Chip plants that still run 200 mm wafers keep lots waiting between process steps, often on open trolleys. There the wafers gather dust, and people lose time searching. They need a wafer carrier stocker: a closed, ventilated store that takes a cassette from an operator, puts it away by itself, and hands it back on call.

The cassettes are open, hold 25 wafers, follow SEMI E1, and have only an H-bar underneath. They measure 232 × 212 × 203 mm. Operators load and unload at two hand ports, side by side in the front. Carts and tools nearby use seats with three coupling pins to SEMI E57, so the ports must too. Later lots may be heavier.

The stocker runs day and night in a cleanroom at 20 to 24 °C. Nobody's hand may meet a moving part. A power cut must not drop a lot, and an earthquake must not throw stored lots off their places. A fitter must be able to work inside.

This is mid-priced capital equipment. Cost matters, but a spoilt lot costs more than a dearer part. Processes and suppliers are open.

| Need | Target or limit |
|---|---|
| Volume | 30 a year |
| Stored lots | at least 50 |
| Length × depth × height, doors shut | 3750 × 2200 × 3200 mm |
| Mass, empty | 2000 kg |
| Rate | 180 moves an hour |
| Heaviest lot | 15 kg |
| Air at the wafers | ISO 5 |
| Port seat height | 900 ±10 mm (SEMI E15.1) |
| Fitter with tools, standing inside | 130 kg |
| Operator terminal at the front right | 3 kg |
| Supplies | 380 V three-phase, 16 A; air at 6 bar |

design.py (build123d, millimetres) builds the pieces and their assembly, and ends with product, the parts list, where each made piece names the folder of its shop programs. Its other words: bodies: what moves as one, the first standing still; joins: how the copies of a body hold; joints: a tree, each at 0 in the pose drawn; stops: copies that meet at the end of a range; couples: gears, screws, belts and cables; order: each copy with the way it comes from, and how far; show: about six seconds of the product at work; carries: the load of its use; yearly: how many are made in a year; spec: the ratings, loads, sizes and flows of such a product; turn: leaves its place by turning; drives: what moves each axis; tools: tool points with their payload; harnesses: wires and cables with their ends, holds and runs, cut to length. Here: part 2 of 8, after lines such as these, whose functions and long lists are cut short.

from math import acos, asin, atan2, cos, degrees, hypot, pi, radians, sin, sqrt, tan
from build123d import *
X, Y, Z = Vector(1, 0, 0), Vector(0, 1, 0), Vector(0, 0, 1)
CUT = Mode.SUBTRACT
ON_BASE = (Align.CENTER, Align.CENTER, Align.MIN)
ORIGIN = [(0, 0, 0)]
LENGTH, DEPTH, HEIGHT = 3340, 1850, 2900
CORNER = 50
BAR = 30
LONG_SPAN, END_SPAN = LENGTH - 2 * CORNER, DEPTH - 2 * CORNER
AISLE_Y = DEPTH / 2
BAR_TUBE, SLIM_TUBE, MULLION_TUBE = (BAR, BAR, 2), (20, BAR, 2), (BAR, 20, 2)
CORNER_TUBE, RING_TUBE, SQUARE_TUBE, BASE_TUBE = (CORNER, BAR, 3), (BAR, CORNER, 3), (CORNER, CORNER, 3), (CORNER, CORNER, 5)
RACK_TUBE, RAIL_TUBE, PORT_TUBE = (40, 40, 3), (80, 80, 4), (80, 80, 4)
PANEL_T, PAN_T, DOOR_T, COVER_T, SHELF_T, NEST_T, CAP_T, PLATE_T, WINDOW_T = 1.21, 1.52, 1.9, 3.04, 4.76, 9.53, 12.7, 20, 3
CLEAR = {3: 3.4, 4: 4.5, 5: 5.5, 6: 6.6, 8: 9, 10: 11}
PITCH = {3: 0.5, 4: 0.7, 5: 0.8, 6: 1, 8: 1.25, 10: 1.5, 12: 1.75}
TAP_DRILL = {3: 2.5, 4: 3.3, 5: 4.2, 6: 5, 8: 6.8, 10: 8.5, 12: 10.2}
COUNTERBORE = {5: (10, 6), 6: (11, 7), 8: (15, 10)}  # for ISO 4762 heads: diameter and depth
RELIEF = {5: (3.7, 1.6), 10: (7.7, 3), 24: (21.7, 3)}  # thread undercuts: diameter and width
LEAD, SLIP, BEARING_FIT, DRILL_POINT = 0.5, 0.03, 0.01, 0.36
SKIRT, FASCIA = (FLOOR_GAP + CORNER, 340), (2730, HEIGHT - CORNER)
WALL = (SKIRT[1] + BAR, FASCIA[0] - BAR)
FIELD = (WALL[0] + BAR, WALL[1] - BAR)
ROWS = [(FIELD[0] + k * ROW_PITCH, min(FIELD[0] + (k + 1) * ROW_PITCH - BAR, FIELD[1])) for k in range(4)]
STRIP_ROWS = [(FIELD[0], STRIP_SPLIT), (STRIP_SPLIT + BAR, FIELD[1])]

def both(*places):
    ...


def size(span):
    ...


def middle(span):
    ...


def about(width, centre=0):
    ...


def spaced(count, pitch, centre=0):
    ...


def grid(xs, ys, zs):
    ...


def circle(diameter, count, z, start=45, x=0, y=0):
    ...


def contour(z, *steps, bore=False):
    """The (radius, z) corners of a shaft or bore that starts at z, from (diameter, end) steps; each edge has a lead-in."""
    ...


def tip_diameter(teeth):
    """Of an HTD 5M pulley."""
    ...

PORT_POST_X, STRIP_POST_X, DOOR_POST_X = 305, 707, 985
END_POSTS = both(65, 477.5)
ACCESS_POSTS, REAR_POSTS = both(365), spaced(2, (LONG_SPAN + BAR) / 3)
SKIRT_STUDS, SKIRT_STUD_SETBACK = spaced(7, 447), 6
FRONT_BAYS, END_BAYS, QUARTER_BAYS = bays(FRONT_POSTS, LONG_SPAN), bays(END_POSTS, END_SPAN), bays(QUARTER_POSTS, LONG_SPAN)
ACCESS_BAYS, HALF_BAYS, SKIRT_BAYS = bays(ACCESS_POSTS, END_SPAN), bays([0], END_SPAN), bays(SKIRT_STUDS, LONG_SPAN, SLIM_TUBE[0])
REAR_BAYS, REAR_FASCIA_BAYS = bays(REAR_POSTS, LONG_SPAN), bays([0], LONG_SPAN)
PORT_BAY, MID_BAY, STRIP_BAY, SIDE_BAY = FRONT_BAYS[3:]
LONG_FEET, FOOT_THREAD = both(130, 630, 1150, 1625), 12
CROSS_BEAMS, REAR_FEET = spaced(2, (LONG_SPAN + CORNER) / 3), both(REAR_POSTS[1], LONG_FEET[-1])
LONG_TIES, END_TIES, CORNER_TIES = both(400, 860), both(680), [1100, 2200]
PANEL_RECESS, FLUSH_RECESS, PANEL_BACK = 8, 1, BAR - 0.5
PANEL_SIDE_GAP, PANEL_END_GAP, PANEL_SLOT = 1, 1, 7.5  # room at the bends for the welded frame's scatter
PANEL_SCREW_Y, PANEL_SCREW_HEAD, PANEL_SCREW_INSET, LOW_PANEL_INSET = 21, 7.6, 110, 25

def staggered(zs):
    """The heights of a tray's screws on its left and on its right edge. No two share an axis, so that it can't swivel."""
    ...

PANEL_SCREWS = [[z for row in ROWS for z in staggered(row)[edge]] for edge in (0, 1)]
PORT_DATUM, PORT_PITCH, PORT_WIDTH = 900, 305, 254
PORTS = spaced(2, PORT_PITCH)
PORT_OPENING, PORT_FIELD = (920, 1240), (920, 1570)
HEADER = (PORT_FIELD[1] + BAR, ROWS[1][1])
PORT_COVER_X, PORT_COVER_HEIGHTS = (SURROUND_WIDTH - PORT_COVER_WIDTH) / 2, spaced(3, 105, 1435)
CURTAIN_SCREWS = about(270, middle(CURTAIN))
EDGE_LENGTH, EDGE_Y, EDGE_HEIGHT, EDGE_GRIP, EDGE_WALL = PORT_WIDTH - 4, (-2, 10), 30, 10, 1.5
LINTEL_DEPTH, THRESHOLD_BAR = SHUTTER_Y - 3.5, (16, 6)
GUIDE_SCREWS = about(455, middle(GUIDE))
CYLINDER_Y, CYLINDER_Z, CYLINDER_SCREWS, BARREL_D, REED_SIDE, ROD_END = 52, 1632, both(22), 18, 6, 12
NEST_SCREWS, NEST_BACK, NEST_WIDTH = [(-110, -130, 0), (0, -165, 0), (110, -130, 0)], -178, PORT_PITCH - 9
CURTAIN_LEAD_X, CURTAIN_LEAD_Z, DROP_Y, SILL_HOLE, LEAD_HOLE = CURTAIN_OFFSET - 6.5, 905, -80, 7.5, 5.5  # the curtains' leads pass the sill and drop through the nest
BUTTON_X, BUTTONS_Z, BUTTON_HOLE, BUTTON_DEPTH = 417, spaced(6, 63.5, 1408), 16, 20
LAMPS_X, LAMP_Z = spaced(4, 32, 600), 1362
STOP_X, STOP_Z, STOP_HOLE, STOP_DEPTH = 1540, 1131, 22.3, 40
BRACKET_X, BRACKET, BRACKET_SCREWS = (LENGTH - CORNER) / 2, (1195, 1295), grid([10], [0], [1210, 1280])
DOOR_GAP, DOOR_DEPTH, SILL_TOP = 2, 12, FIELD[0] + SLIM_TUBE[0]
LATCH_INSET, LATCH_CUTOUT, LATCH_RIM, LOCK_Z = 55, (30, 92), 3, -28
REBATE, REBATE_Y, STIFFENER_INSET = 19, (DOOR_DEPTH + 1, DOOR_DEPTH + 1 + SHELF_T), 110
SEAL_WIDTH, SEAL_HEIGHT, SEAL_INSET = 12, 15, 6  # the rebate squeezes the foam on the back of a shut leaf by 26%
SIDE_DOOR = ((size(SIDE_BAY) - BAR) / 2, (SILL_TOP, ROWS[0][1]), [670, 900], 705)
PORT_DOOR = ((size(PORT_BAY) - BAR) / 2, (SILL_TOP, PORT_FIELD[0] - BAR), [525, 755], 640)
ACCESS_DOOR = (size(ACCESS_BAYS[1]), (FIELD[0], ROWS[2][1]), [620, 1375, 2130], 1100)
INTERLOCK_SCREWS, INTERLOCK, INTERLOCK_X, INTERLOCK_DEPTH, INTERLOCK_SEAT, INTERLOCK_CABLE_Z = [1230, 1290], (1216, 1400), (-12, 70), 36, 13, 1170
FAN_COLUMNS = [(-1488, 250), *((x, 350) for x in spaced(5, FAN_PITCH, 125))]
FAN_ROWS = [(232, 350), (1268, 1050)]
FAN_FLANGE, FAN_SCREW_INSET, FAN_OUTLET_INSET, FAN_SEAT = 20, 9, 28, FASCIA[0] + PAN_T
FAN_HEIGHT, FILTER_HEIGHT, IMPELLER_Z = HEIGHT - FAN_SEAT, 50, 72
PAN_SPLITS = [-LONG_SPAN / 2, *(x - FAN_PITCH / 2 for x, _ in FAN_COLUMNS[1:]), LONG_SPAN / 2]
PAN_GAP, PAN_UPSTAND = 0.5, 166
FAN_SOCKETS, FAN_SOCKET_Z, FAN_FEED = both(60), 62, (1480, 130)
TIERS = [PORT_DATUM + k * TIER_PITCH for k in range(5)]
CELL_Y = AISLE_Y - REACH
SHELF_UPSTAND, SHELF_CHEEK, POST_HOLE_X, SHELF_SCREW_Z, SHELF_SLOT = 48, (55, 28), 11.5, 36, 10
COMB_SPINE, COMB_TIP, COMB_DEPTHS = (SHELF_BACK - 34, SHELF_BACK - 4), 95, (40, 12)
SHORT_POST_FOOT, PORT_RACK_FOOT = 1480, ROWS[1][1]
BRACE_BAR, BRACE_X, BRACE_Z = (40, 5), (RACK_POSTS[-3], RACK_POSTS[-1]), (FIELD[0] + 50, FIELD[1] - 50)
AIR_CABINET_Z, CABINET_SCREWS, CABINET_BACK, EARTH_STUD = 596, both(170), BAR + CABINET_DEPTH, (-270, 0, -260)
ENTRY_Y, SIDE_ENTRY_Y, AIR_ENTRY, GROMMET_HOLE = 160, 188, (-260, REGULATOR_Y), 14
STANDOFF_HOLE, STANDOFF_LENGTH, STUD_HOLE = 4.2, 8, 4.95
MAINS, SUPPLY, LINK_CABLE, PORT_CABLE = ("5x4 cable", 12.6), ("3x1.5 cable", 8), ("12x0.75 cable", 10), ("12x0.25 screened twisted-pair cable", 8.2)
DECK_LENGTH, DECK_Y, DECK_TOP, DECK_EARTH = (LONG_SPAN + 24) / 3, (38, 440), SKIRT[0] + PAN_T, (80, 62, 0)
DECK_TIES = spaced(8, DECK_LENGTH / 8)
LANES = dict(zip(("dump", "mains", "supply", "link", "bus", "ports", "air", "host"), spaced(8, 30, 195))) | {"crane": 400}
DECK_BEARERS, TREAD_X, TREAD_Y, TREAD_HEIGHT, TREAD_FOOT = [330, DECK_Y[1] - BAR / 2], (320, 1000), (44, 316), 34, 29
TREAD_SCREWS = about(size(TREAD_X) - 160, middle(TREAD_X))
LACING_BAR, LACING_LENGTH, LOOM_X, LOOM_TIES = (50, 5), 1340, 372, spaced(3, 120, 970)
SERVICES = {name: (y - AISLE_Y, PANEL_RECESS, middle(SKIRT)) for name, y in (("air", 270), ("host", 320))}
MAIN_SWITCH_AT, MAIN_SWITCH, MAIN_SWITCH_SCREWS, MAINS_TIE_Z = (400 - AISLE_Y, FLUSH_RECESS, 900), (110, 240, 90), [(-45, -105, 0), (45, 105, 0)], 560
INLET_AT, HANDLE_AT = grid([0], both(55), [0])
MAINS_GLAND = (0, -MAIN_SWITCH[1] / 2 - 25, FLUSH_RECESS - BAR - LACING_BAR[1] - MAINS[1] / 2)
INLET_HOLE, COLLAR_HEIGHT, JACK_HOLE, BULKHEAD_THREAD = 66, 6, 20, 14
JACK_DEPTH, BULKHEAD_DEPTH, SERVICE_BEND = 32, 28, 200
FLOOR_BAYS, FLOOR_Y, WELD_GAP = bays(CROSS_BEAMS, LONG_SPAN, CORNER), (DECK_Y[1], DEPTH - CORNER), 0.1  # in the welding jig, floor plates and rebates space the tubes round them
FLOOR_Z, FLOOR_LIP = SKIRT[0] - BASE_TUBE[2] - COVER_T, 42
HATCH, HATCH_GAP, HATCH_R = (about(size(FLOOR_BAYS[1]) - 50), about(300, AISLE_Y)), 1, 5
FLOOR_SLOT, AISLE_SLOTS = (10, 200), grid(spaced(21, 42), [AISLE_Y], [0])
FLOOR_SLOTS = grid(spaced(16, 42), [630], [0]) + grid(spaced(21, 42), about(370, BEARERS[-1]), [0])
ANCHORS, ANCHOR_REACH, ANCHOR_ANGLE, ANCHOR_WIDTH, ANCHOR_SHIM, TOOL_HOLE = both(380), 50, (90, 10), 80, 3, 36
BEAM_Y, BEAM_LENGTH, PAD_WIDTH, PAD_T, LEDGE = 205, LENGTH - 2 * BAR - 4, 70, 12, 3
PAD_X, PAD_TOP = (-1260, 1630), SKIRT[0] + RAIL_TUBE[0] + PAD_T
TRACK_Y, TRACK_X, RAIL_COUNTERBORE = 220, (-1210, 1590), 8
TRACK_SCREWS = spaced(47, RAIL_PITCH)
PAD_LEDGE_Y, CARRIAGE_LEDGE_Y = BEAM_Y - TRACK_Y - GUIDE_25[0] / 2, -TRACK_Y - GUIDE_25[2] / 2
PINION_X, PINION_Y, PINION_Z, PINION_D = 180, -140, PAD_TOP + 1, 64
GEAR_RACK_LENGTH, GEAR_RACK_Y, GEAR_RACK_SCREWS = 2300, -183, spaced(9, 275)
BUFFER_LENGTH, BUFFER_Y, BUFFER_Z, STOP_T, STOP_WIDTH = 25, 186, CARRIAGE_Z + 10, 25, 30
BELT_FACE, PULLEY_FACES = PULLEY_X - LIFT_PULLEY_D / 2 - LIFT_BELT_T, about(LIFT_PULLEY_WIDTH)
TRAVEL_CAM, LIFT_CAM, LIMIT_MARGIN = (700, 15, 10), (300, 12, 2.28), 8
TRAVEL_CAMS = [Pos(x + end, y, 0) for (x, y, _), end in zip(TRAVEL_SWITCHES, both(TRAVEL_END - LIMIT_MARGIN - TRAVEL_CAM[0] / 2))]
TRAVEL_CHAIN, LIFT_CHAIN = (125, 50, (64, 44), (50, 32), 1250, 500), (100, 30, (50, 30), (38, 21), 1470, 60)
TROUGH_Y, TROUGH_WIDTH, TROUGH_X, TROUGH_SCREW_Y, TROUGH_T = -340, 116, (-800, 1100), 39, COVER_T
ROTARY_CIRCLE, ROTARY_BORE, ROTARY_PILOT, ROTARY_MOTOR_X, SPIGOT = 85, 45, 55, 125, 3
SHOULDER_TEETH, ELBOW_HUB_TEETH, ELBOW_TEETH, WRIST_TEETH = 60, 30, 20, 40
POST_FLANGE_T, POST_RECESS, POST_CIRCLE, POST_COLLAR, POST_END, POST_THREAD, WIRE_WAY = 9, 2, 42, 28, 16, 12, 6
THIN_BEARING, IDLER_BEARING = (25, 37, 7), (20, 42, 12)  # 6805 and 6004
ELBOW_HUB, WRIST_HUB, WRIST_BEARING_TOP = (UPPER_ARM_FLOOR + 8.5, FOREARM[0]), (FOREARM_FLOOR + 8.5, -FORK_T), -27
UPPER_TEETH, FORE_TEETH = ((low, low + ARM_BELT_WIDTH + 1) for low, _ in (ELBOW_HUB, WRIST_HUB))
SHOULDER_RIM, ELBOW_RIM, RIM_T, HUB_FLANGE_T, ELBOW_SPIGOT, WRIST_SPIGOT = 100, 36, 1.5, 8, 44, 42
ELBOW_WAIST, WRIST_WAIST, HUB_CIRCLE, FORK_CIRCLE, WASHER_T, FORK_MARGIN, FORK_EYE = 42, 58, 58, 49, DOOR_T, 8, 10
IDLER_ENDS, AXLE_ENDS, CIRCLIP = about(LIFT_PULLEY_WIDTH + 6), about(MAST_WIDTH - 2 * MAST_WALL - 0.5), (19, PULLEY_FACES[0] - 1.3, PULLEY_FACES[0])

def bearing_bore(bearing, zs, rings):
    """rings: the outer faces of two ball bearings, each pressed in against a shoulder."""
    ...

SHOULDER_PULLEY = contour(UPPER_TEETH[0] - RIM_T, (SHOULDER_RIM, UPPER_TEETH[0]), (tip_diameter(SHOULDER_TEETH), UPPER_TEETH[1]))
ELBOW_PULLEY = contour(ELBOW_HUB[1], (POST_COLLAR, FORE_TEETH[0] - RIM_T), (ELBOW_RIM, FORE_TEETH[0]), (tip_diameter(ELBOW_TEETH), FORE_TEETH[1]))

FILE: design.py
SHOULDER_PULLEY_BORE, ELBOW_PULLEY_BORE = (contour(pulley[0][1], (POST_END, pulley[-1][1]), bore=True) for pulley in (SHOULDER_PULLEY, ELBOW_PULLEY))
ELBOW_HUB_BLANK = contour(ELBOW_HUB[0], (tip_diameter(ELBOW_HUB_TEETH), UPPER_TEETH[1]), (ELBOW_WAIST, ELBOW_HUB[1] - HUB_FLANGE_T), (70, ELBOW_HUB[1]), (ELBOW_SPIGOT - SLIP, ELBOW_HUB[1] + SPIGOT))
WRIST_HUB_BLANK = contour(WRIST_HUB[0], (tip_diameter(WRIST_TEETH), FORE_TEETH[1]), (WRIST_WAIST, WRIST_HUB[1]), (WRIST_SPIGOT - SLIP, WRIST_HUB[1] + SPIGOT - 1))
ELBOW_HUB_BORE = bearing_bore(THIN_BEARING, (ELBOW_HUB[0], ELBOW_HUB_BLANK[-1][1]), ELBOW_HUB)
WRIST_HUB_BORE = bearing_bore(THIN_BEARING, (WRIST_HUB[0], WRIST_HUB_BLANK[-1][1]), (WRIST_HUB[0], WRIST_BEARING_TOP))
IDLER_BORE = bearing_bore(IDLER_BEARING, IDLER_ENDS, PULLEY_FACES)
ELBOW_SPACER, WRIST_SPACER = ((low + THIN_BEARING[2], high - THIN_BEARING[2]) for low, high in (ELBOW_HUB, (WRIST_HUB[0], WRIST_BEARING_TOP)))
SPACER_BORE = THIN_BEARING[0] + 0.2


# ---- Features, each added to the part that is being built

def block(xs, ys, zs, mode=Mode.ADD):
    with Locations((middle(xs), middle(ys), middle(zs))):
        Box(abs(size(xs)), abs(size(ys)), abs(size(zs)), mode=mode)


def boss(diameter, places, along, length, mode=Mode.ADD):
    with Locations(*(Plane(place, z_dir=along) for place in places)):
        Cylinder(diameter / 2, length, align=ON_BASE, mode=mode)


def drill(diameter, places, along, depth):
    boss(diameter, places, along, depth, CUT)


def tap(thread, places, along, depth):
    """A blind thread; its core hole goes three pitches deeper."""
    drill(thread, places, along, depth)
    drill(TAP_DRILL[thread], places, along, depth + 3 * PITCH[thread])


def countersink(thread, places, along, depth):
    """A clearance hole with the seat of an ISO 10642 head."""
    drill(CLEAR[thread], places, along, depth)
    with Locations(*(Plane(place, z_dir=along) for place in places)):
        Cone(1.12 * thread, thread / 2, 0.62 * thread, align=ON_BASE, mode=CUT)


def counterbore(thread, places, along, depth):
    """A clearance hole that sinks an ISO 4762 head."""
    diameter, seat = COUNTERBORE[thread]
    drill(CLEAR[thread], places, along, depth)
    drill(diameter, places, along, seat)


def shifted(places, x=0, y=0, z=0):
    return [(a + x, b + y, c + z) for a, b, c in places]


def moved(frame, places):
    return [tuple((frame * Location(place)).position) for place in places]


def prism(plane, outline, length, radius=0, mode=Mode.ADD):
    with BuildSketch(plane) as face:
        Polygon(*outline, align=None)
        if radius:
            fillet(face.vertices(), radius)
    extrude(face.sketch, length, dir=plane.z_dir, mode=mode)


def corners(xs, ys):
    return [(xs[0], ys[0]), (xs[1], ys[0]), (xs[1], ys[1]), (xs[0], ys[1])]


def pad(xs, ys, zs, radius, mode=Mode.ADD):
    """A block or pocket with round upright corners."""
    prism(Plane.XY.offset(zs[0]), corners(xs, ys), size(zs), radius, mode)


def hexagon(across_flats, zs, mode=Mode.ADD):
    with BuildSketch(Plane.XY.offset(zs[0])) as face:
        RegularPolygon(across_flats / 2, 6, major_radius=False)
    extrude(face.sketch, size(zs), mode=mode)


def turned(profile, mode=Mode.ADD):
    """A body of revolution about z, from (radius, z) corners."""
    with BuildSketch(Plane.XZ) as face:
        Polygon(*profile, align=None)
    revolve(face.sketch, Axis.Z, mode=mode)


def stepped(z, *steps, mode=Mode.ADD):
    """A shaft or bore about z that starts at z, from (diameter, end) steps."""
    profile = [(0, z)]
    for diameter, end in steps:
        profile += [(diameter / 2, profile[-1][1]), (diameter / 2, end)]
    turned([*profile, (0, profile[-1][1])], mode)


def shaft(corners, mode=Mode.ADD):
    turned([(0, corners[0][1]), *corners, (0, corners[-1][1])], mode)


def relief(thread, z):
    """The undercut of a thread that ends under a shoulder at z."""
    root, width = RELIEF[thread]
    turned(corners((root / 2, thread), (z - width, z)), CUT)


def register(diameter, place, along, depth):
    """A bored seat for a spigot, with its lead-in."""
    drill(diameter, [place], along, depth)
    with Locations(Plane(place, z_dir=along)):
        Cone(diameter / 2 + LEAD, diameter / 2, LEAD, align=ON_BASE, mode=CUT)


def oval(first, second, distance, zs, mode=Mode.ADD):
    """Two radii, one at the origin and one on +x, joined by their tangents."""
    lean = asin((first - second) / distance)
    a, b = (first * sin(lean), first * cos(lean)), (distance + second * sin(lean), second * cos(lean))
    with BuildSketch(Plane.XY.offset(zs[0])) as face:
        with BuildLine():
            Line(a, b)
            ThreePointArc(b, (distance + second, 0), (b[0], -b[1]))
            Line((b[0], -b[1]), (a[0], -a[1]))
            ThreePointArc((a[0], -a[1]), (-first, 0), a)
        make_face()
    extrude(face.sketch, size(zs), dir=Z, mode=mode)


def flange(corner, out, up, length, height, t, radius=None, splay=0):
    """A bend of 90 degrees less splay, and its leg. corner: the middle of the sharp outer edge; out: the leg's outer side; up: the way it runs."""
    inner = radius or t
    outer = inner + t
    plane = Plane(corner, x_dir=out, z_dir=out.cross(up)).offset(-length / 2)
    with BuildSketch(plane) as face:
        with BuildLine():
            outside, inside = (CenterArc((-outer, outer), r, -90, 90 - splay) @ 1 for r in (outer, inner))
            leg = Vector(tan(radians(splay)), 1) * (height - outer)
            Line((-outer, 0), (-outer, t))
            Polyline(outside, outside + leg, inside + leg, inside)
        make_face()
    extrude(face.sketch, length, dir=plane.z_dir)


def tray(xs, zs, ys, t, ends=True, splay=0):
    """A sheet that faces -y, with its edges folded toward +y; the bends have an inner radius of one thickness."""
    width, height = size(xs) - 4 * t, size(zs) - (4 * t if ends else 0)
    block(about(width, middle(xs)), (ys[0], ys[0] + t), about(height, middle(zs)))
    for x, out in zip(xs, (-X, X)):
        flange((x, ys[0], middle(zs)), out, Y, height, size(ys), t, splay=splay)
    for z, out in zip(zs, (-Z, Z)) if ends else ():
        flange((middle(xs), ys[0], z), out, Y, width, size(ys), t)


def tube(plane, width, depth, wall, length):
    with BuildSketch(plane) as face:
        RectangleRounded(width, depth, wall)
        Rectangle(width - 2 * wall, depth - 2 * wall, mode=CUT)
    extrude(face.sketch, length)


def upright(section, zs):
    """A tube along z with its outer face at y = 0."""
    tube(Plane((0, section[1] / 2, zs[0])), *section, size(zs))


def lying(section, length, mitred=False):
    """A tube along x that lies on z = 0 with its outer face at y = 0."""
    height, depth, wall = section
    tube(Plane((-length / 2, depth / 2, height / 2), x_dir=Y, z_dir=X), depth, height, wall, length)
    for side in (-1, 1) if mitred else ():
        end = side * length / 2
        prism(Plane.XY, [(end + side, -1), (end + side, depth + 1), (end - side * (depth + 1), depth + 1)], height, mode=CUT)


def sunk_holes(places, along, width, wall, thread=6):
    """For screws whose heads pass the near wall of a tube and bear on the far one."""
    drill(11, places, along, wall)
    drill(CLEAR[thread], places, along, width)


def keyseat(key, diameter, z, mode=CUT):
    """The seat of a DIN 6885 key on the +x side of a shaft, or the key itself."""
    width, height, length, depth = key
    with BuildSketch(Plane.YZ.offset(diameter / 2 - depth)) as face, Locations((0, z)):
        SlotOverall(length, width, rotation=90)
    extrude(face.sketch, height, mode=mode)


def keyway_reach(key, diameter):
    return diameter / 2 + key[1] - key[3] + 0.3


def keyway(key, diameter, zs):
    block((0, keyway_reach(key, diameter)), about(key[0]), zs, CUT)


def tie_slots(places, along, across, t):
    """Pairs of slots in a sheet; a cable tie goes round the bar between them."""
    with Locations(*(Plane(place, x_dir=across, z_dir=along) for place in places)), Locations(*grid(both(6), [0], [0])):
        Box(4, 10, t, align=ON_BASE, mode=CUT)


# ---- Base frame

def base_ring(length, feet):
    lying(BASE_TUBE, length, mitred=True)
    drill(FOOT_THREAD, grid(feet, [CORNER / 2], [0]), Z, BASE_TUBE[2])


def tie_ring(length, ties):
    """The ring that a wall is screwed to; the roof has the same one upside down."""
    lying(RING_TUBE, length, mitred=True)
    drill(6, grid(ties, [BAR / 2], [BAR]), -Z, RING_TUBE[2])


def panel_holes(section, heights, y=PANEL_SCREW_Y, sides=(1, -1)):
    """heights: of the screws in the tube's +x wall, and in its -x wall."""
    for side in sides:
        drill(4, grid([side * section[0] / 2], [y], heights[side < 0]), -side * X, section[2])


def stud(section, zs, y=PANEL_SCREW_Y):
    upright(section, (0, size(zs)))
    panel_holes(section, staggered((0, size(zs))), y)


def make_base_long_beam():
    with BuildPart() as piece:
        base_ring(LENGTH, LONG_FEET)
    return piece.part


def make_base_end_beam():
    with BuildPart() as piece:
        base_ring(DEPTH, END_POSTS)
    return piece.part


def make_base_rear_beam():  # a foot stands under each stud
    with BuildPart() as piece:
        base_ring(LENGTH, REAR_FEET)
    return piece.part


def make_base_access_beam():  # a foot stands under each rail beam
    with BuildPart() as piece:
        base_ring(DEPTH, both(BEAM_Y))
    return piece.part


def make_base_cross_beam():
    with BuildPart() as piece:
        lying(BASE_TUBE, END_SPAN)
        drill(FOOT_THREAD, grid(both(BEAM_Y), [CORNER / 2], [0]), Z, BASE_TUBE[2])
        drill(5, [(TROUGH_Y + TROUGH_SCREW_Y, CORNER / 2, CORNER)], -Z, BASE_TUBE[2])
    return piece.part


def make_long_ring():
    with BuildPart() as piece:
        tie_ring(LENGTH, LONG_TIES)
    return piece.part


def make_end_ring():
    with BuildPart() as piece:
        tie_ring(DEPTH, END_TIES)
    return piece.part


def corner_stud(zs):
    """It is centred on its axis, and takes the panels' screws in its +x and +y walls."""
    tube(Plane.XY, *SQUARE_TUBE, size(zs))
    offset, (left, right) = PANEL_SCREW_Y - CORNER / 2, staggered((0, size(zs)))
    drill(4, grid([CORNER / 2], [offset], left), -X, SQUARE_TUBE[2])
    drill(4, grid([offset], [CORNER / 2], right), -Y, SQUARE_TUBE[2])


def make_base_corner():
    with BuildPart() as piece:
        corner_stud(SKIRT)
    return piece.part


def make_base_stud():
    with BuildPart() as piece:
        stud(BAR_TUBE, SKIRT)
    return piece.part


def make_skirt_stud():
    with BuildPart() as piece:
        stud(SLIM_TUBE, SKIRT, PANEL_SCREW_Y - SKIRT_STUD_SETBACK)
    return piece.part


def make_rail_beam():
    with BuildPart() as piece:
        lying(RAIL_TUBE, BEAM_LENGTH)
    return piece.part


def track_screws(side):
    return shifted(grid(TRACK_SCREWS, [side * (TRACK_Y - BEAM_Y)], [PAD_T]), middle(TRACK_X))


def rack_screws():
    return shifted(grid(GEAR_RACK_SCREWS, [GEAR_RACK_Y + BEAM_Y], [PAD_T]), PINION_X)


def make_front_rail_pad():  # milled and drilled after welding; the master rail lies against its ledge
    with BuildPart() as piece:
        block(PAD_X, about(PAD_WIDTH), (0, PAD_T))
        block(PAD_X, (-PAD_WIDTH / 2, PAD_LEDGE_Y), (PAD_T, PAD_T + LEDGE))
        drill(6, track_screws(-1) + rack_screws(), -Z, PAD_T)
    return piece.part


def make_rear_rail_pad():  # its rail is set parallel to the master rail
    with BuildPart() as piece:
        block(PAD_X, about(PAD_WIDTH), (0, PAD_T))
        drill(6, track_screws(1), -Z, PAD_T)
        drill(5, shifted(cam_screws(TRAVEL_CAM, TRAVEL_CAMS), y=-BEAM_Y), Z, PAD_T)
    return piece.part


def make_travel_stop():
    with BuildPart() as piece:
        block((0, STOP_T), about(STOP_WIDTH), (0, BUFFER_Z - PAD_TOP + 18))
        drill(8, [(0, 0, BUFFER_Z - PAD_TOP)], X, STOP_T)
    return piece.part


def make_anchor_lug():  # its sole is shimmed to the floor after levelling, so that its M12 anchor rod takes plain shear
    with BuildPart() as piece:
        leg, t = ANCHOR_ANGLE
        block(about(ANCHOR_WIDTH), (0, leg), (0, t))
        block(about(ANCHOR_WIDTH), (0, t), (0, leg))
        drill(14, [(0, ANCHOR_REACH, 0)], Z, t)
    return piece.part


def tread_screws(side_bay):
    """Along a deck or a bearer, for the middle bay and for the side bays; side_bay: the middle of the piece there."""
    return both(TREAD_SCREWS[0], TREAD_SCREWS[1] - side_bay)


def make_cable_deck():
    with BuildPart() as piece:
        block(about(DECK_LENGTH), DECK_Y, (0, PAN_T))
        with Locations(*grid(about(DECK_LENGTH), [DECK_Y[0]], [0])):
            Box(26, 26, PAN_T, align=ON_BASE, mode=CUT)
        tie_slots(grid(DECK_TIES, LANES.values(), [0]), Z, Y, PAN_T)
        drill(STUD_HOLE, [DECK_EARTH], Z, PAN_T)
        drill(CLEAR[8], grid(tread_screws(DECK_LENGTH), DECK_BEARERS[:1], [0]), Z, PAN_T)
    return piece.part


def make_deck_bearer():
    with BuildPart() as piece:
        lying(BAR_TUBE, size(FLOOR_BAYS[0]))
        drill(5, grid(tread_screws(middle(FLOOR_BAYS[2])), [BAR / 2], [BAR]), -Z, BAR_TUBE[2])
    return piece.part


def make_tread_cover():
    with BuildPart() as piece:
        t, length, (front, rear) = COVER_T, size(TREAD_X), TREAD_Y
        block(about(length), (front + 2 * t, rear - 2 * t), (TREAD_HEIGHT - t, TREAD_HEIGHT))
        flange((0, front, TREAD_HEIGHT), -Y, -Z, length, TREAD_HEIGHT, t)
        flange((0, rear, TREAD_HEIGHT), Y, -Z, length, TREAD_HEIGHT - 2 * t, t)
        flange((0, rear - t, 0), -Z, Y, length, TREAD_FOOT + t, t)
        with BuildSketch() as slots, Locations(*grid(about(size(TREAD_SCREWS)), DECK_BEARERS[:1], [0])):
            SlotOverall(CLEAR[5] + 6, CLEAR[5])
        extrude(slots.sketch, t, mode=CUT)
    return piece.part


def air_slots(places, t):
    with Locations(*places):
        Box(*FLOOR_SLOT, t, align=ON_BASE, mode=CUT)


def floor_plate():
    """Its front edge is folded down to carry itself."""
    width, (front, rear) = size(FLOOR_BAYS[0]) - 2 * WELD_GAP, about(size(FLOOR_Y) - 2 * WELD_GAP, middle(FLOOR_Y))
    block(about(width), (front + 2 * COVER_T, rear), (0, COVER_T))
    flange((0, front, COVER_T), -Y, -Z, width, FLOOR_LIP, COVER_T)
    air_slots(FLOOR_SLOTS, COVER_T)


def make_floor_plate():  # tools reach the anchors' nuts and the travel chain's screws through its round holes
    with BuildPart() as piece:
        floor_plate()
        air_slots(AISLE_SLOTS, COVER_T)
        chain = [(x - middle(FLOOR_BAYS[0]), y, 0) for x, y, _ in moved(CRANE * travel_chain_place(), chain_screws(TRAVEL_CHAIN, -1))]
        drill(TOOL_HOLE, chain + shifted(grid(both(size(FLOOR_BAYS[0]) / 2 - ANCHOR_REACH), ANCHORS, [0]), y=AISLE_Y), Z, COVER_T)
    return piece.part


def make_middle_floor_plate():  # through its hatch, hand and spanner reach the four feet under the track
    with BuildPart() as piece:
        floor_plate()
        pad(*HATCH, (0, COVER_T), HATCH_R, CUT)
    return piece.part


def make_floor_hatch():  # it lies on two bearers, and is lifted out by its finger holes
    with BuildPart() as piece:
        pad(*(about(size(span) - 2 * HATCH_GAP, middle(span)) for span in HATCH), (0, SHELF_T), HATCH_R)
        air_slots(AISLE_SLOTS, SHELF_T)
        drill(25, grid(both(HATCH[0][1] - 38), [AISLE_Y], [0]), Z, SHELF_T)
    return piece.part


def make_floor_bearer():
    with BuildPart() as piece:
        lying(RACK_TUBE, size(FLOOR_BAYS[0]))
    return piece.part


# ---- Wall frames; posts are drawn at their height over the floor

def wall_post():
    upright(BAR_TUBE, FIELD)
    panel_holes(BAR_TUBE, PANEL_SCREWS)


def corner_post(side):
    """side: 1 at the right end of its wall, seen from outside."""
    upright(CORNER_TUBE, WALL)
    panel_holes(CORNER_TUBE, PANEL_SCREWS, sides=[-side])
    drill(6, grid([side * (CORNER - BAR) / 2], [BAR], CORNER_TIES), -Y, CORNER_TUBE[2])


def edge_post(side):
    width, _, wall = SLIM_TUBE
    upright(SLIM_TUBE, WALL)
    panel_holes(SLIM_TUBE, PANEL_SCREWS, sides=[-side])
    sunk_holes(grid([-side * width / 2], [BAR / 2], CORNER_TIES), side * X, width, wall)


def wall_plate(length, ties):
    """The bottom rail of a wall; the top rail is the same one upside down."""
    lying(BAR_TUBE, length)
    sunk_holes(grid(ties, [BAR / 2], [BAR]), -Z, BAR, BAR_TUBE[2])


def back_holes(thread, xs, zs):
    drill(thread, grid(xs, [BAR], zs), -Y, BAR_TUBE[2])


def rack_post(foot):
    """It is tapped after welding, from a jig that lies on the combs' arms, so that each shelf hangs level."""
    upright(RACK_TUBE, (foot, WALL[1] - 5))
    heights = [z + SHELF_SCREW_Z for z in TIERS if z > foot]
    drill(6, grid(both(POST_HOLE_X), [RACK_TUBE[1]], heights), -Y, RACK_TUBE[2])


def make_wall_post():
    with BuildPart() as piece:
        wall_post()
    return piece.part


def make_port_post():
    with BuildPart() as piece:
        wall_post()
        panel_holes(BAR_TUBE, staggered(HEADER))
        drill(4, grid([0], [0], PORT_COVER_HEIGHTS), Y, BAR_TUBE[2])
        drill(3, grid([0], [0], CURTAIN_SCREWS), Y, BAR_TUBE[2])
        back_holes(4, [0], GUIDE_SCREWS)
        back_holes(5, [0], [AIR_CABINET_Z + z for z in CABINET_SCREWS])
    return piece.part


def make_access_lock_post():
    with BuildPart() as piece:
        wall_post()
        back_holes(4, [0], INTERLOCK_SCREWS)
    return piece.part


def make_left_corner_post():
    with BuildPart() as piece:
        corner_post(-1)
    return piece.part


def make_front_right_corner_post():
    with BuildPart() as piece:
        corner_post(1)
        drill(6, BRACKET_SCREWS, Y, CORNER_TUBE[2])
    return piece.part


def make_right_corner_post():
    with BuildPart() as piece:
        corner_post(1)
    return piece.part


def make_left_edge_post():
    with BuildPart() as piece:
        edge_post(-1)
    return piece.part


def make_right_edge_post():
    with BuildPart() as piece:
        edge_post(1)
    return piece.part


def make_front_bottom_rail():
    with BuildPart() as piece:
        wall_plate(LONG_SPAN, LONG_TIES)
        back_holes(5, both(*(middle(SIDE_BAY) + x for x in CABINET_SCREWS)), [BAR / 2])
    return piece.part


def make_long_wall_rail():
    with BuildPart() as piece:
        wall_plate(LONG_SPAN, LONG_TIES)
    return piece.part


def make_end_wall_rail():
    with BuildPart() as piece:
        wall_plate(END_SPAN, END_TIES)
    return piece.part


def make_side_rail():
    with BuildPart() as piece:
        lying(BAR_TUBE, size(SIDE_BAY))
    return piece.part


def make_door_head_rail():
    with BuildPart() as piece:
        lying(BAR_TUBE, size(SIDE_BAY))
        back_holes(5, CABINET_SCREWS, [BAR / 2])
    return piece.part


def make_strip_rail():
    with BuildPart() as piece:
        lying(BAR_TUBE, size(STRIP_BAY))
    return piece.part


def make_mid_rail():
    with BuildPart() as piece:
        lying(BAR_TUBE, size(MID_BAY))
    return piece.part


def make_centre_rail():
    with BuildPart() as piece:
        lying(BAR_TUBE, size(PORT_BAY))
    return piece.part


def curtain_leads(z):
    return [(port + x, 0, z) for port in PORTS for x in both(CURTAIN_LEAD_X)]


def make_port_sill():
    with BuildPart() as piece:
        lying(BAR_TUBE, size(PORT_BAY))
        drill(4, grid(PORTS, [0], [BAR / 2]), Y, BAR_TUBE[2])
        drill(SILL_HOLE, curtain_leads(CURTAIN_LEAD_Z - PORT_DOOR[1][1]), Y, BAR)
    return piece.part


def make_port_head_rail():
    with BuildPart() as piece:
        lying(BAR_TUBE, size(PORT_BAY))
        drill(4, grid(both(PORT_COVER_X), [0], [BAR / 2]), Y, BAR_TUBE[2])
        back_holes(5, [port + x for port in PORTS for x in CYLINDER_SCREWS], [BAR / 2])
    return piece.part


def make_port_mullion():
    with BuildPart() as piece:
        upright(BAR_TUBE, PORT_FIELD)
        drill(4, grid(both(2 * PORT_COVER_X - PORT_POST_X), [0], PORT_COVER_HEIGHTS), Y, BAR_TUBE[2])
        drill(3, grid([0], [0], CURTAIN_SCREWS), Y, BAR_TUBE[2])
        back_holes(4, [0], GUIDE_SCREWS)
    return piece.part


def make_port_lintel():  # it shuts the room between the port's cover and the blade
    with BuildPart() as piece:
        block(about(PORT_PITCH - BAR - 2 * WELD_GAP), (0, BAR - 1), (0, SHELF_T))
        block(about(EDGE_LENGTH), (0, LINTEL_DEPTH), (0, SHELF_T))
    return piece.part


def make_port_threshold():
    with BuildPart() as piece:
        block(about(EDGE_LENGTH), (0, THRESHOLD_BAR[0]), (-THRESHOLD_BAR[1], 0))
    return piece.part


def make_port_beam():
    with BuildPart() as piece:
        lying(PORT_TUBE, 2 * PORT_POST_X + BAR)
        for port in PORTS:
            drill(6, shifted(NEST_SCREWS, port, CELL_Y - BAR, PORT_TUBE[0]), -Z, PORT_TUBE[2])
    return piece.part


def make_side_door_sill():
    with BuildPart() as piece:
        lying(SLIM_TUBE, size(SIDE_BAY))
    return piece.part


def make_port_door_sill():
    with BuildPart() as piece:
        lying(SLIM_TUBE, size(PORT_BAY))
    return piece.part


def make_side_door_mullion():
    with BuildPart() as piece:
        upright(MULLION_TUBE, SIDE_DOOR[1])
    return piece.part


def make_port_door_mullion():
    with BuildPart() as piece:
        upright(MULLION_TUBE, PORT_DOOR[1])
    return piece.part


def door_frame(door, inset, rim, ys):
    """A rim that runs round inside the door's opening."""
    width, zs, *_ = door
    for margin, mode in ((inset, Mode.ADD), (inset + rim, CUT)):
        block(about(width - 2 * margin), ys, about(size(zs) - 2 * margin, middle(zs)), mode)


def door_rebate(door):
    """The seal bears on its front and the latch's cam turns behind it."""
    door_frame(door, WELD_GAP, REBATE, REBATE_Y)


def door_seal(door):
    door_frame(door, SEAL_INSET, SEAL_WIDTH, (DOOR_T, DOOR_T + SEAL_HEIGHT))


def make_side_door_rebate():
    with BuildPart() as piece:
        door_rebate(SIDE_DOOR)
    return piece.part


def make_port_door_rebate():
    with BuildPart() as piece:
        door_rebate(PORT_DOOR)
    return piece.part


def make_access_door_rebate():  # smaller blanks are nested in its window
    with BuildPart() as piece:
        door_rebate(ACCESS_DOOR)
    return piece.part


def make_side_door_seal():
    with BuildPart() as piece:
        door_seal(SIDE_DOOR)
    return piece.part


def make_port_door_seal():
    with BuildPart() as piece:
        door_seal(PORT_DOOR)
    return piece.part


def make_access_door_seal():
    with BuildPart() as piece:
        door_seal(ACCESS_DOOR)
    return piece.part


def make_keeper_plate():
    with BuildPart() as piece:
        block(about(18), (-COVER_T, 0), about(LATCH_CUTOUT[1]))
    return piece.part


def make_end_rail():
    with BuildPart() as piece:
        lying(BAR_TUBE, size(END_BAYS[0]))
    return piece.part


def make_end_strip_rail():
    with BuildPart() as piece:
        lying(BAR_TUBE, size(END_BAYS[2]))
    return piece.part


def make_access_head_rail():
    with BuildPart() as piece:
        lying(BAR_TUBE, size(ACCESS_BAYS[1]))
    return piece.part


def make_lacing_bar():
    with BuildPart() as piece:
        block(about(LACING_BAR[0]), (0, LACING_BAR[1]), (0, LACING_LENGTH))
    return piece.part


def make_short_lacing_bar():
    with BuildPart() as piece:
        block((-END_SPAN / 2 - 12, ACCESS_POSTS[0] + 10), (0, LACING_BAR[1]), about(20))
        drill(CLEAR[6], grid(about(MAINS[1], MAIN_SWITCH_AT[0]), [0], [0]), Y, LACING_BAR[1])  # for the tie of a cable that crosses it
    return piece.part


def make_rack_post():
    with BuildPart() as piece:
        rack_post(WALL[0] + 5)
    return piece.part


def make_short_rack_post():
    with BuildPart() as piece:
        rack_post(SHORT_POST_FOOT)
    return piece.part


def make_port_rack_post():
    with BuildPart() as piece:
        rack_post(PORT_RACK_FOOT)
    return piece.part


def shelf_comb(tiers):
    """It is welded to the side of a post; each arm bears the finger between the two cells of a shelf."""
    (back, front), (root, tip), tops = COMB_SPINE, COMB_DEPTHS, [z - SHELF_T for z in TIERS[-tiers:]]
    arms = [corner for z in tops for corner in ((front, z - root), (COMB_TIP, z - tip), (COMB_TIP, z), (front, z))]
    prism(Plane.YZ, [(back, tops[0] - root), *arms[:-1], (back, tops[-1])], SHELF_T, 3)


def make_rear_shelf_comb():
    with BuildPart() as piece:
        shelf_comb(5)
    return piece.part


def make_front_shelf_comb():
    with BuildPart() as piece:
        shelf_comb(3)
    return piece.part


def make_port_shelf_comb():
    with BuildPart() as piece:
        shelf_comb(2)
    return piece.part


def make_rack_brace():
    with BuildPart() as piece:
        block(about(BRACE_BAR[0]), (-BRACE_BAR[1], 0), about(round(hypot(size(BRACE_X), size(BRACE_Z)), -1)))
    return piece.part


# ---- Roof

def make_top_long_beam():
    with BuildPart() as piece:
        lying(SQUARE_TUBE, LENGTH, mitred=True)
    return piece.part


def make_top_end_beam():
    with BuildPart() as piece:
        lying(SQUARE_TUBE, DEPTH, mitred=True)
    return piece.part


def make_roof_corner():
    with BuildPart() as piece:
        corner_stud(FASCIA)
    return piece.part


def make_roof_stud():
    with BuildPart() as piece:
        stud(BAR_TUBE, FASCIA)
    return piece.part


def make_roof_beam():
    with BuildPart() as piece:
        lying(BAR_TUBE, END_SPAN)
        drill(5, [(y - AISLE_Y, BAR / 2, BAR) for y, _ in FAN_ROWS], -Z, BAR_TUBE[2])
    return piece.part


def fan_screws(width):
    return grid(both(width / 2 - FAN_SCREW_INSET), [0], [0])

def ceiling_pan(column):
    """The ceiling under one column of fan filter units; x from their middle, y from the front of the machine."""
    centre, width = FAN_COLUMNS[column]
    last = column == len(FAN_COLUMNS) - 1
    xs = (PAN_SPLITS[column] - centre + PAN_GAP, PAN_SPLITS[column + 1] - centre - PAN_GAP - last * 3 * PAN_T)
    ys = about(END_SPAN - 2 * PAN_GAP, AISLE_Y)
    block(xs, about(size(ys) - 4 * PAN_T, AISLE_Y), (0, PAN_T))
    for y, out in zip(ys, (-Y, Y)):
        flange((middle(xs), y, 0), out, Z, size(xs), PAN_UPSTAND, PAN_T)
    if last:
        length = size(ys) - 6 * PAN_T
        block((xs[1], xs[1] + PAN_T), about(length, AISLE_Y), (0, PAN_T))
        flange((xs[1] + 3 * PAN_T, AISLE_Y, 0), X, Z, length, PAN_UPSTAND, PAN_T)
    for y, length in FAN_ROWS:
        pad(about(width - 2 * FAN_OUTLET_INSET), about(length - 2 * FAN_OUTLET_INSET, y), (0, PAN_T), 5, CUT)
        drill(CLEAR[5], shifted(fan_screws(width), y=y), Z, PAN_T)


def make_left_ceiling_pan():
    with BuildPart() as piece:
        ceiling_pan(0)
    return piece.part


def make_ceiling_pan():
    with BuildPart() as piece:
        ceiling_pan(1)
    return piece.part


def make_right_ceiling_pan():
    with BuildPart() as piece:
        ceiling_pan(5)
        drill(GROMMET_HOLE, [(FAN_FEED[0] - FAN_COLUMNS[5][0], FAN_FEED[1], 0)], Z, PAN_T)
    return piece.part


def fan_room(width, length, inset=0):
    return about(width - 2 * (FAN_FLANGE + inset)), about(length - 2 * (4 + inset))


def fan_sockets(length):
    """The mouths of the 230 V inlet and outlet, and their way out: they face the other row."""
    way = 1 if length == FAN_ROWS[0][1] else -1
    return grid(FAN_SOCKETS, [way * (length / 2 + 6)], [FAN_SOCKET_Z]), way * Y


def fan_casing(width, length):
    """Air enters by the slots under the lid, and passes the inlet ring, the impeller and the filter."""
    top, deck = FAN_HEIGHT - 2, IMPELLER_Z + 50
    block(about(width), fan_room(width, length)[1], (0, 2))
    block(*fan_room(width, length), (0, top))
    block(*fan_room(width, length, 1), (2, deck), CUT)
    block(*fan_room(width, length, 1), (deck + 1, top), CUT)
    block(about(width - 2 * FAN_OUTLET_INSET), about(length - 2 * FAN_OUTLET_INSET), (0, 2), CUT)
    block(*fan_room(width, length, 1), (2, 2 + FILTER_HEIGHT))
    drill(125, [(0, 0, deck)], Z, 1)
    for y in spaced(round(length / 175), 165):
        block(about(width), about(140, y), (deck + 4, deck + 22), CUT)
    block(fan_room(width, length)[0], about(50), (IMPELLER_Z - 12, IMPELLER_Z - 9))
    stepped(IMPELLER_Z - 9, (70, IMPELLER_Z), (20, IMPELLER_Z + 25))
    drill(CLEAR[5], fan_screws(width), Z, 2)
    mouths, out = fan_sockets(length)
    boss(16, mouths, -out, 10)


def fan_lid(width, length):
    """The lid, with a ring catch at its front edge."""
    x, y = 70 - width / 2, 1 - length / 2
    block(about(width), about(length), (-2, 0))
    block(about(8, x), (y, y + 2), (-36, -2))
    boss(30, [(x, y, -48)], Y, 2)
    drill(18, [(x, y, -48)], Y, 2)


def impeller():
    stepped(0, (175, 2), (72, 32))
    drill(20.1, ORIGIN, Z, 25.5)
    with PolarLocations(66, 7), Locations(Location((0, 0, 2), (0, 0, 55))):
        Box(48, 2, 43, align=ON_BASE)
    turned([(60, 45), (87.5, 45), (87.5, 47), (60, 47)])


def make_narrow_front_fan_casing():
    with BuildPart() as piece:
        fan_casing(FAN_COLUMNS[0][1], FAN_ROWS[0][1])
    return piece.part


def make_narrow_front_fan_lid():
    with BuildPart() as piece:
        fan_lid(FAN_COLUMNS[0][1], FAN_ROWS[0][1])
    return piece.part


def make_narrow_front_impeller():
    with BuildPart() as piece:
        impeller()
    return piece.part


def make_narrow_rear_fan_casing():
    with BuildPart() as piece:
        fan_casing(FAN_COLUMNS[0][1], FAN_ROWS[1][1])
    return piece.part


def make_narrow_rear_fan_lid():
    with BuildPart() as piece:
        fan_lid(FAN_COLUMNS[0][1], FAN_ROWS[1][1])
    return piece.part


def make_narrow_rear_impeller():
    with BuildPart() as piece:
        impeller()
    return piece.part


def make_wide_front_fan_casing():
    with BuildPart() as piece:
        fan_casing(FAN_COLUMNS[1][1], FAN_ROWS[0][1])
    return piece.part


def make_wide_front_fan_lid():
    with BuildPart() as piece:
        fan_lid(FAN_COLUMNS[1][1], FAN_ROWS[0][1])
    return piece.part


def make_wide_front_impeller():
    with BuildPart() as piece:
        impeller()
    return piece.part


def make_wide_rear_fan_casing():
    with BuildPart() as piece:
        fan_casing(FAN_COLUMNS[1][1], FAN_ROWS[1][1])
    return piece.part


def make_wide_rear_fan_lid():
    with BuildPart() as piece:
        fan_lid(FAN_COLUMNS[1][1], FAN_ROWS[1][1])
    return piece.part


def make_wide_rear_impeller():
    with BuildPart() as piece:
        impeller()
    return piece.part


# ---- Panels; x and z from the middle of their field, y from the frame's face

def panel_screws(zs):
    """The heights at which a panel is screwed to the post on its left, and to the one on its right."""
    if zs not in (FIELD, *STRIP_ROWS):
        return staggered(zs)
    left, right = ([z for z in heights if zs[0] < z < zs[1]] for heights in PANEL_SCREWS)
    return (left[::3], [*right[:2], right[-1]]) if zs == FIELD else ([left[0], left[-1]], right[:1])


def panel_splay(recess, t):
    """The side flanges are left so many degrees open: their edges bear on the posts, and spring in where a bay is narrow."""
    return int(10 * degrees(atan2(PANEL_SIDE_GAP, PANEL_BACK - recess - 2 * t))) / 10


def panel_gap(y, recess, t):
    return PANEL_SIDE_GAP - (y - recess - 2 * t) * tan(radians(panel_splay(recess, t)))


def panel(xs, zs, recess=PANEL_RECESS, t=PANEL_T, ends=True):
    splay, x = panel_splay(recess, t), size(xs) / 2 - panel_gap(PANEL_SCREW_Y, recess, t)
    tray(about(size(xs) - 2 * PANEL_SIDE_GAP), about(size(zs) - 2 * PANEL_END_GAP), (recess, PANEL_BACK), t, ends, splay)
    for side, heights in zip((-1, 1), panel_screws(zs)):
        outside = Plane((side * x, PANEL_SCREW_Y, -middle(zs)), x_dir=Z, z_dir=(side * X).rotate(Axis.Z, -side * splay))
        with BuildSketch(outside) as holes:  # one round hole sets the panel's height; the others are slots
            for z in heights:
                with Locations((z, 0)):
                    if (side, z) == (-1, heights[0]):
                        Circle(CLEAR[4] / 2)
                    else:
                        SlotOverall(PANEL_SLOT, CLEAR[4])
        extrude(holes.sketch, 2 * t, both=True, mode=CUT)


def switch_holes(diameter, centre, xs, zs):
    drill(diameter, shifted(grid(xs, [PANEL_RECESS], zs), -centre, 0, -middle(ROWS[1])), Y, PANEL_T)


def make_side_panel():
    with BuildPart() as piece:
        panel(SIDE_BAY, ROWS[1])
    return piece.part


def make_stop_panel():
    with BuildPart() as piece:
        panel(SIDE_BAY, ROWS[1])
        switch_holes(STOP_HOLE, middle(SIDE_BAY), [STOP_X], [STOP_Z])
    return piece.part


def make_side_top_panel():
    with BuildPart() as piece:
        panel(SIDE_BAY, ROWS[3])
    return piece.part


def make_lower_strip_panel():
    with BuildPart() as piece:
        panel(STRIP_BAY, STRIP_ROWS[0])
    return piece.part


def make_upper_strip_panel():
    with BuildPart() as piece:
        panel(STRIP_BAY, STRIP_ROWS[1])
    return piece.part


def make_mid_panel():
    with BuildPart() as piece:
        panel(MID_BAY, ROWS[0])
    return piece.part


def make_left_button_panel():
    with BuildPart() as piece:
        panel(MID_BAY, ROWS[1])
        switch_holes(BUTTON_HOLE, -middle(MID_BAY), [-BUTTON_X], BUTTONS_Z)
    return piece.part


def make_right_button_panel():
    with BuildPart() as piece:
        panel(MID_BAY, ROWS[1])
        switch_holes(BUTTON_HOLE, middle(MID_BAY), [BUTTON_X], BUTTONS_Z)
        switch_holes(BUTTON_HOLE, middle(MID_BAY), LAMPS_X, [LAMP_Z])
    return piece.part


def make_mid_top_panel():
    with BuildPart() as piece:
        panel(MID_BAY, ROWS[3])
    return piece.part


def make_header_panel():
    with BuildPart() as piece:
        panel(PORT_BAY, HEADER)
    return piece.part


def make_centre_panel():
    with BuildPart() as piece:
        panel(PORT_BAY, ROWS[2])
    return piece.part


def make_centre_top_panel():
    with BuildPart() as piece:
        panel(PORT_BAY, ROWS[3])
    return piece.part


def make_skirt_panel():
    with BuildPart() as piece:
        panel(SKIRT_BAYS[1], SKIRT, FLUSH_RECESS)
    return piece.part


def make_corner_skirt_panel():
    with BuildPart() as piece:
        panel(SKIRT_BAYS[0], SKIRT, FLUSH_RECESS)
    return piece.part


def make_fascia_panel():
    with BuildPart() as piece:
        panel(QUARTER_BAYS[0], FASCIA, FLUSH_RECESS)
    return piece.part


def make_end_fascia_panel():
    with BuildPart() as piece:
        panel(HALF_BAYS[0], FASCIA, FLUSH_RECESS)
    return piece.part


def make_end_panel():
    with BuildPart() as piece:
        panel(END_BAYS[0], ROWS[0])
    return piece.part


def make_end_top_panel():
    with BuildPart() as piece:
        panel(END_BAYS[0], ROWS[3])
    return piece.part


def make_window():
    with BuildPart() as piece:
        panel(END_BAYS[0], ROWS[0], t=WINDOW_T, ends=False)
    return piece.part


def make_top_window():
    with BuildPart() as piece:
        panel(END_BAYS[0], ROWS[3], t=WINDOW_T, ends=False)
    return piece.part


def make_lower_end_strip():
    with BuildPart() as piece:
        panel(END_BAYS[2], STRIP_ROWS[0])
    return piece.part


def make_upper_end_strip():
    with BuildPart() as piece:
        panel(END_BAYS[2], STRIP_ROWS[1])
    return piece.part


def make_end_skirt_panel():
    with BuildPart() as piece:
        panel(END_BAYS[0], SKIRT)
    return piece.part


def make_end_skirt_strip():
    with BuildPart() as piece:
        panel(END_BAYS[2], SKIRT)
    return piece.part


def make_rear_panel():
    with BuildPart() as piece:
        panel(REAR_BAYS[0], FIELD, FLUSH_RECESS, COVER_T)
    return piece.part


def make_rear_skirt_panel():
    with BuildPart() as piece:
        panel(REAR_BAYS[0], SKIRT)
    return piece.part


def make_rear_fascia_panel():
    with BuildPart() as piece:
        panel(REAR_FASCIA_BAYS[0], FASCIA, FLUSH_RECESS)
    return piece.part


def make_main_switch_panel():
    with BuildPart() as piece:
        panel(ACCESS_BAYS[0], FIELD, FLUSH_RECESS, COVER_T)
        seat = Pos(-middle(ACCESS_BAYS[0]), 0, -middle(FIELD)) * facing(MAIN_SWITCH_AT, -Y, X)
        drill(INLET_HOLE, moved(seat, [INLET_AT, HANDLE_AT]), Y, COVER_T)
        drill(CLEAR[4], moved(seat, MAIN_SWITCH_SCREWS), Y, COVER_T)
    return piece.part


def make_access_side_panel():
    with BuildPart() as piece:
        panel(ACCESS_BAYS[0], FIELD, FLUSH_RECESS, COVER_T)
    return piece.part


def make_access_head_panel():
    with BuildPart() as piece:
        panel(ACCESS_BAYS[1], ROWS[3])
    return piece.part


def make_access_skirt_panel():
    with BuildPart() as piece:
        panel(HALF_BAYS[0], SKIRT)
    return piece.part


def make_services_panel():
    with BuildPart() as piece:
        panel(HALF_BAYS[0], SKIRT)
        air, host = shifted(SERVICES.values(), -middle(HALF_BAYS[0]), 0, -middle(SKIRT))
        drill(BULKHEAD_THREAD + 0.3, [air], Y, PANEL_T)
        drill(JACK_HOLE, [host], Y, PANEL_T)
    return piece.part


# ---- Services; the panel's face is at z = 0

def jack_mouth(plane):
    """An RJ45 jack to IEC 60603-7: the contacts' comb on one side, the notch for the latch on the other."""
    half = [(4.1, -2), (4.1, -3.45), (5.95, -3.45), (5.95, 3.45), (3.1, 3.45), (3.1, 6)]
    prism(plane, half + [(-x, y) for x, y in half[::-1]], 13, mode=CUT)


def main_switch_threads():
    return shifted(MAIN_SWITCH_SCREWS, z=-COVER_T)


def make_main_switch():  # its insulating case encloses all that stays live; inlet to IEC 60309, 3P + N + E
    with BuildPart() as piece:
        width, height, depth = MAIN_SWITCH
        pad(about(width), about(height), (-depth, -COVER_T), 6)
        boss(INLET_HOLE - 0.5, shifted([INLET_AT, HANDLE_AT], z=-COVER_T), Z, COVER_T + COLLAR_HEIGHT)
        boss(27, [MAINS_GLAND], Y, 26)
        drill(58, shifted([INLET_AT], z=COLLAR_HEIGHT), -Z, 40 + COLLAR_HEIGHT)
        boss(6, circle(30, 5, -40, y=INLET_AT[1]), Z, 40)
        drill(10.06, shifted([HANDLE_AT], z=COLLAR_HEIGHT), -Z, 21)
        drill(4, main_switch_threads(), -Z, 12)
    return piece.part


def make_main_switch_handle():  # turned off, it takes padlocks in its two holes
    with BuildPart() as piece:
        stepped(-20, (10, 0.05), (56, 4))
        pad(about(14), about(54), (4, 26), 4)
        drill(8.5, grid([-7], both(14), [16]), X, 14)
    return piece.part


def make_network_socket():
    with BuildPart() as piece:
        stepped(-JACK_DEPTH, (JACK_HOLE - 0.1, -PANEL_T - 1), (JACK_HOLE + 0.7, -PANEL_T), (JACK_HOLE - 0.1, 0), (26, 3))
        jack_mouth(Plane.XY.offset(-JACK_DEPTH))
        jack_mouth(Plane.YX.offset(-3))
    return piece.part


def make_air_bulkhead():
    with BuildPart() as piece:
        boss(BULKHEAD_THREAD, ORIGIN, -Z, BULKHEAD_DEPTH)
        hexagon(17, (0, 6))
        drill(6, [(0, 0, 6)], -Z, 6 + BULKHEAD_DEPTH)
    return piece.part


def make_bulkhead_nut():
    with BuildPart() as piece:
        hexagon(17, (0, 4))
        drill(BULKHEAD_THREAD, ORIGIN, Z, 4)
    return piece.part


# ---- Doors; x from the hinge line

def door_leaf(door, way):
    """way: 1 if the leaf reaches to the right of its hinges."""
    width, zs, _, latch = door
    xs = sorted((way * DOOR_GAP / 2, way * (width - 1.5 * DOOR_GAP)))
    tray(xs, (zs[0] + DOOR_GAP, zs[1] - DOOR_GAP), (0, DOOR_DEPTH), DOOR_T)
    block(about(LATCH_CUTOUT[0], way * latch_reach(door)), (0, DOOR_T), about(LATCH_CUTOUT[1], latch), CUT)


def latch_reach(door):
    return door[0] - DOOR_GAP / 2 - LATCH_INSET


def make_left_side_door():
    with BuildPart() as piece:
        door_leaf(SIDE_DOOR, 1)
    return piece.part


def make_right_side_door():
    with BuildPart() as piece:
        door_leaf(SIDE_DOOR, -1)
    return piece.part


def make_left_port_door():
    with BuildPart() as piece:
        door_leaf(PORT_DOOR, 1)
    return piece.part


def make_right_port_door():
    with BuildPart() as piece:
        door_leaf(PORT_DOOR, -1)
    return piece.part


def make_access_door():
    with BuildPart() as piece:
        door_leaf(ACCESS_DOOR, -1)
        drill(CLEAR[4], shifted(actuator_screws(0), ACCESS_POSTS[0] - ACCESS_BAYS[1][1] + DOOR_GAP / 2), Y, DOOR_T)
    return piece.part
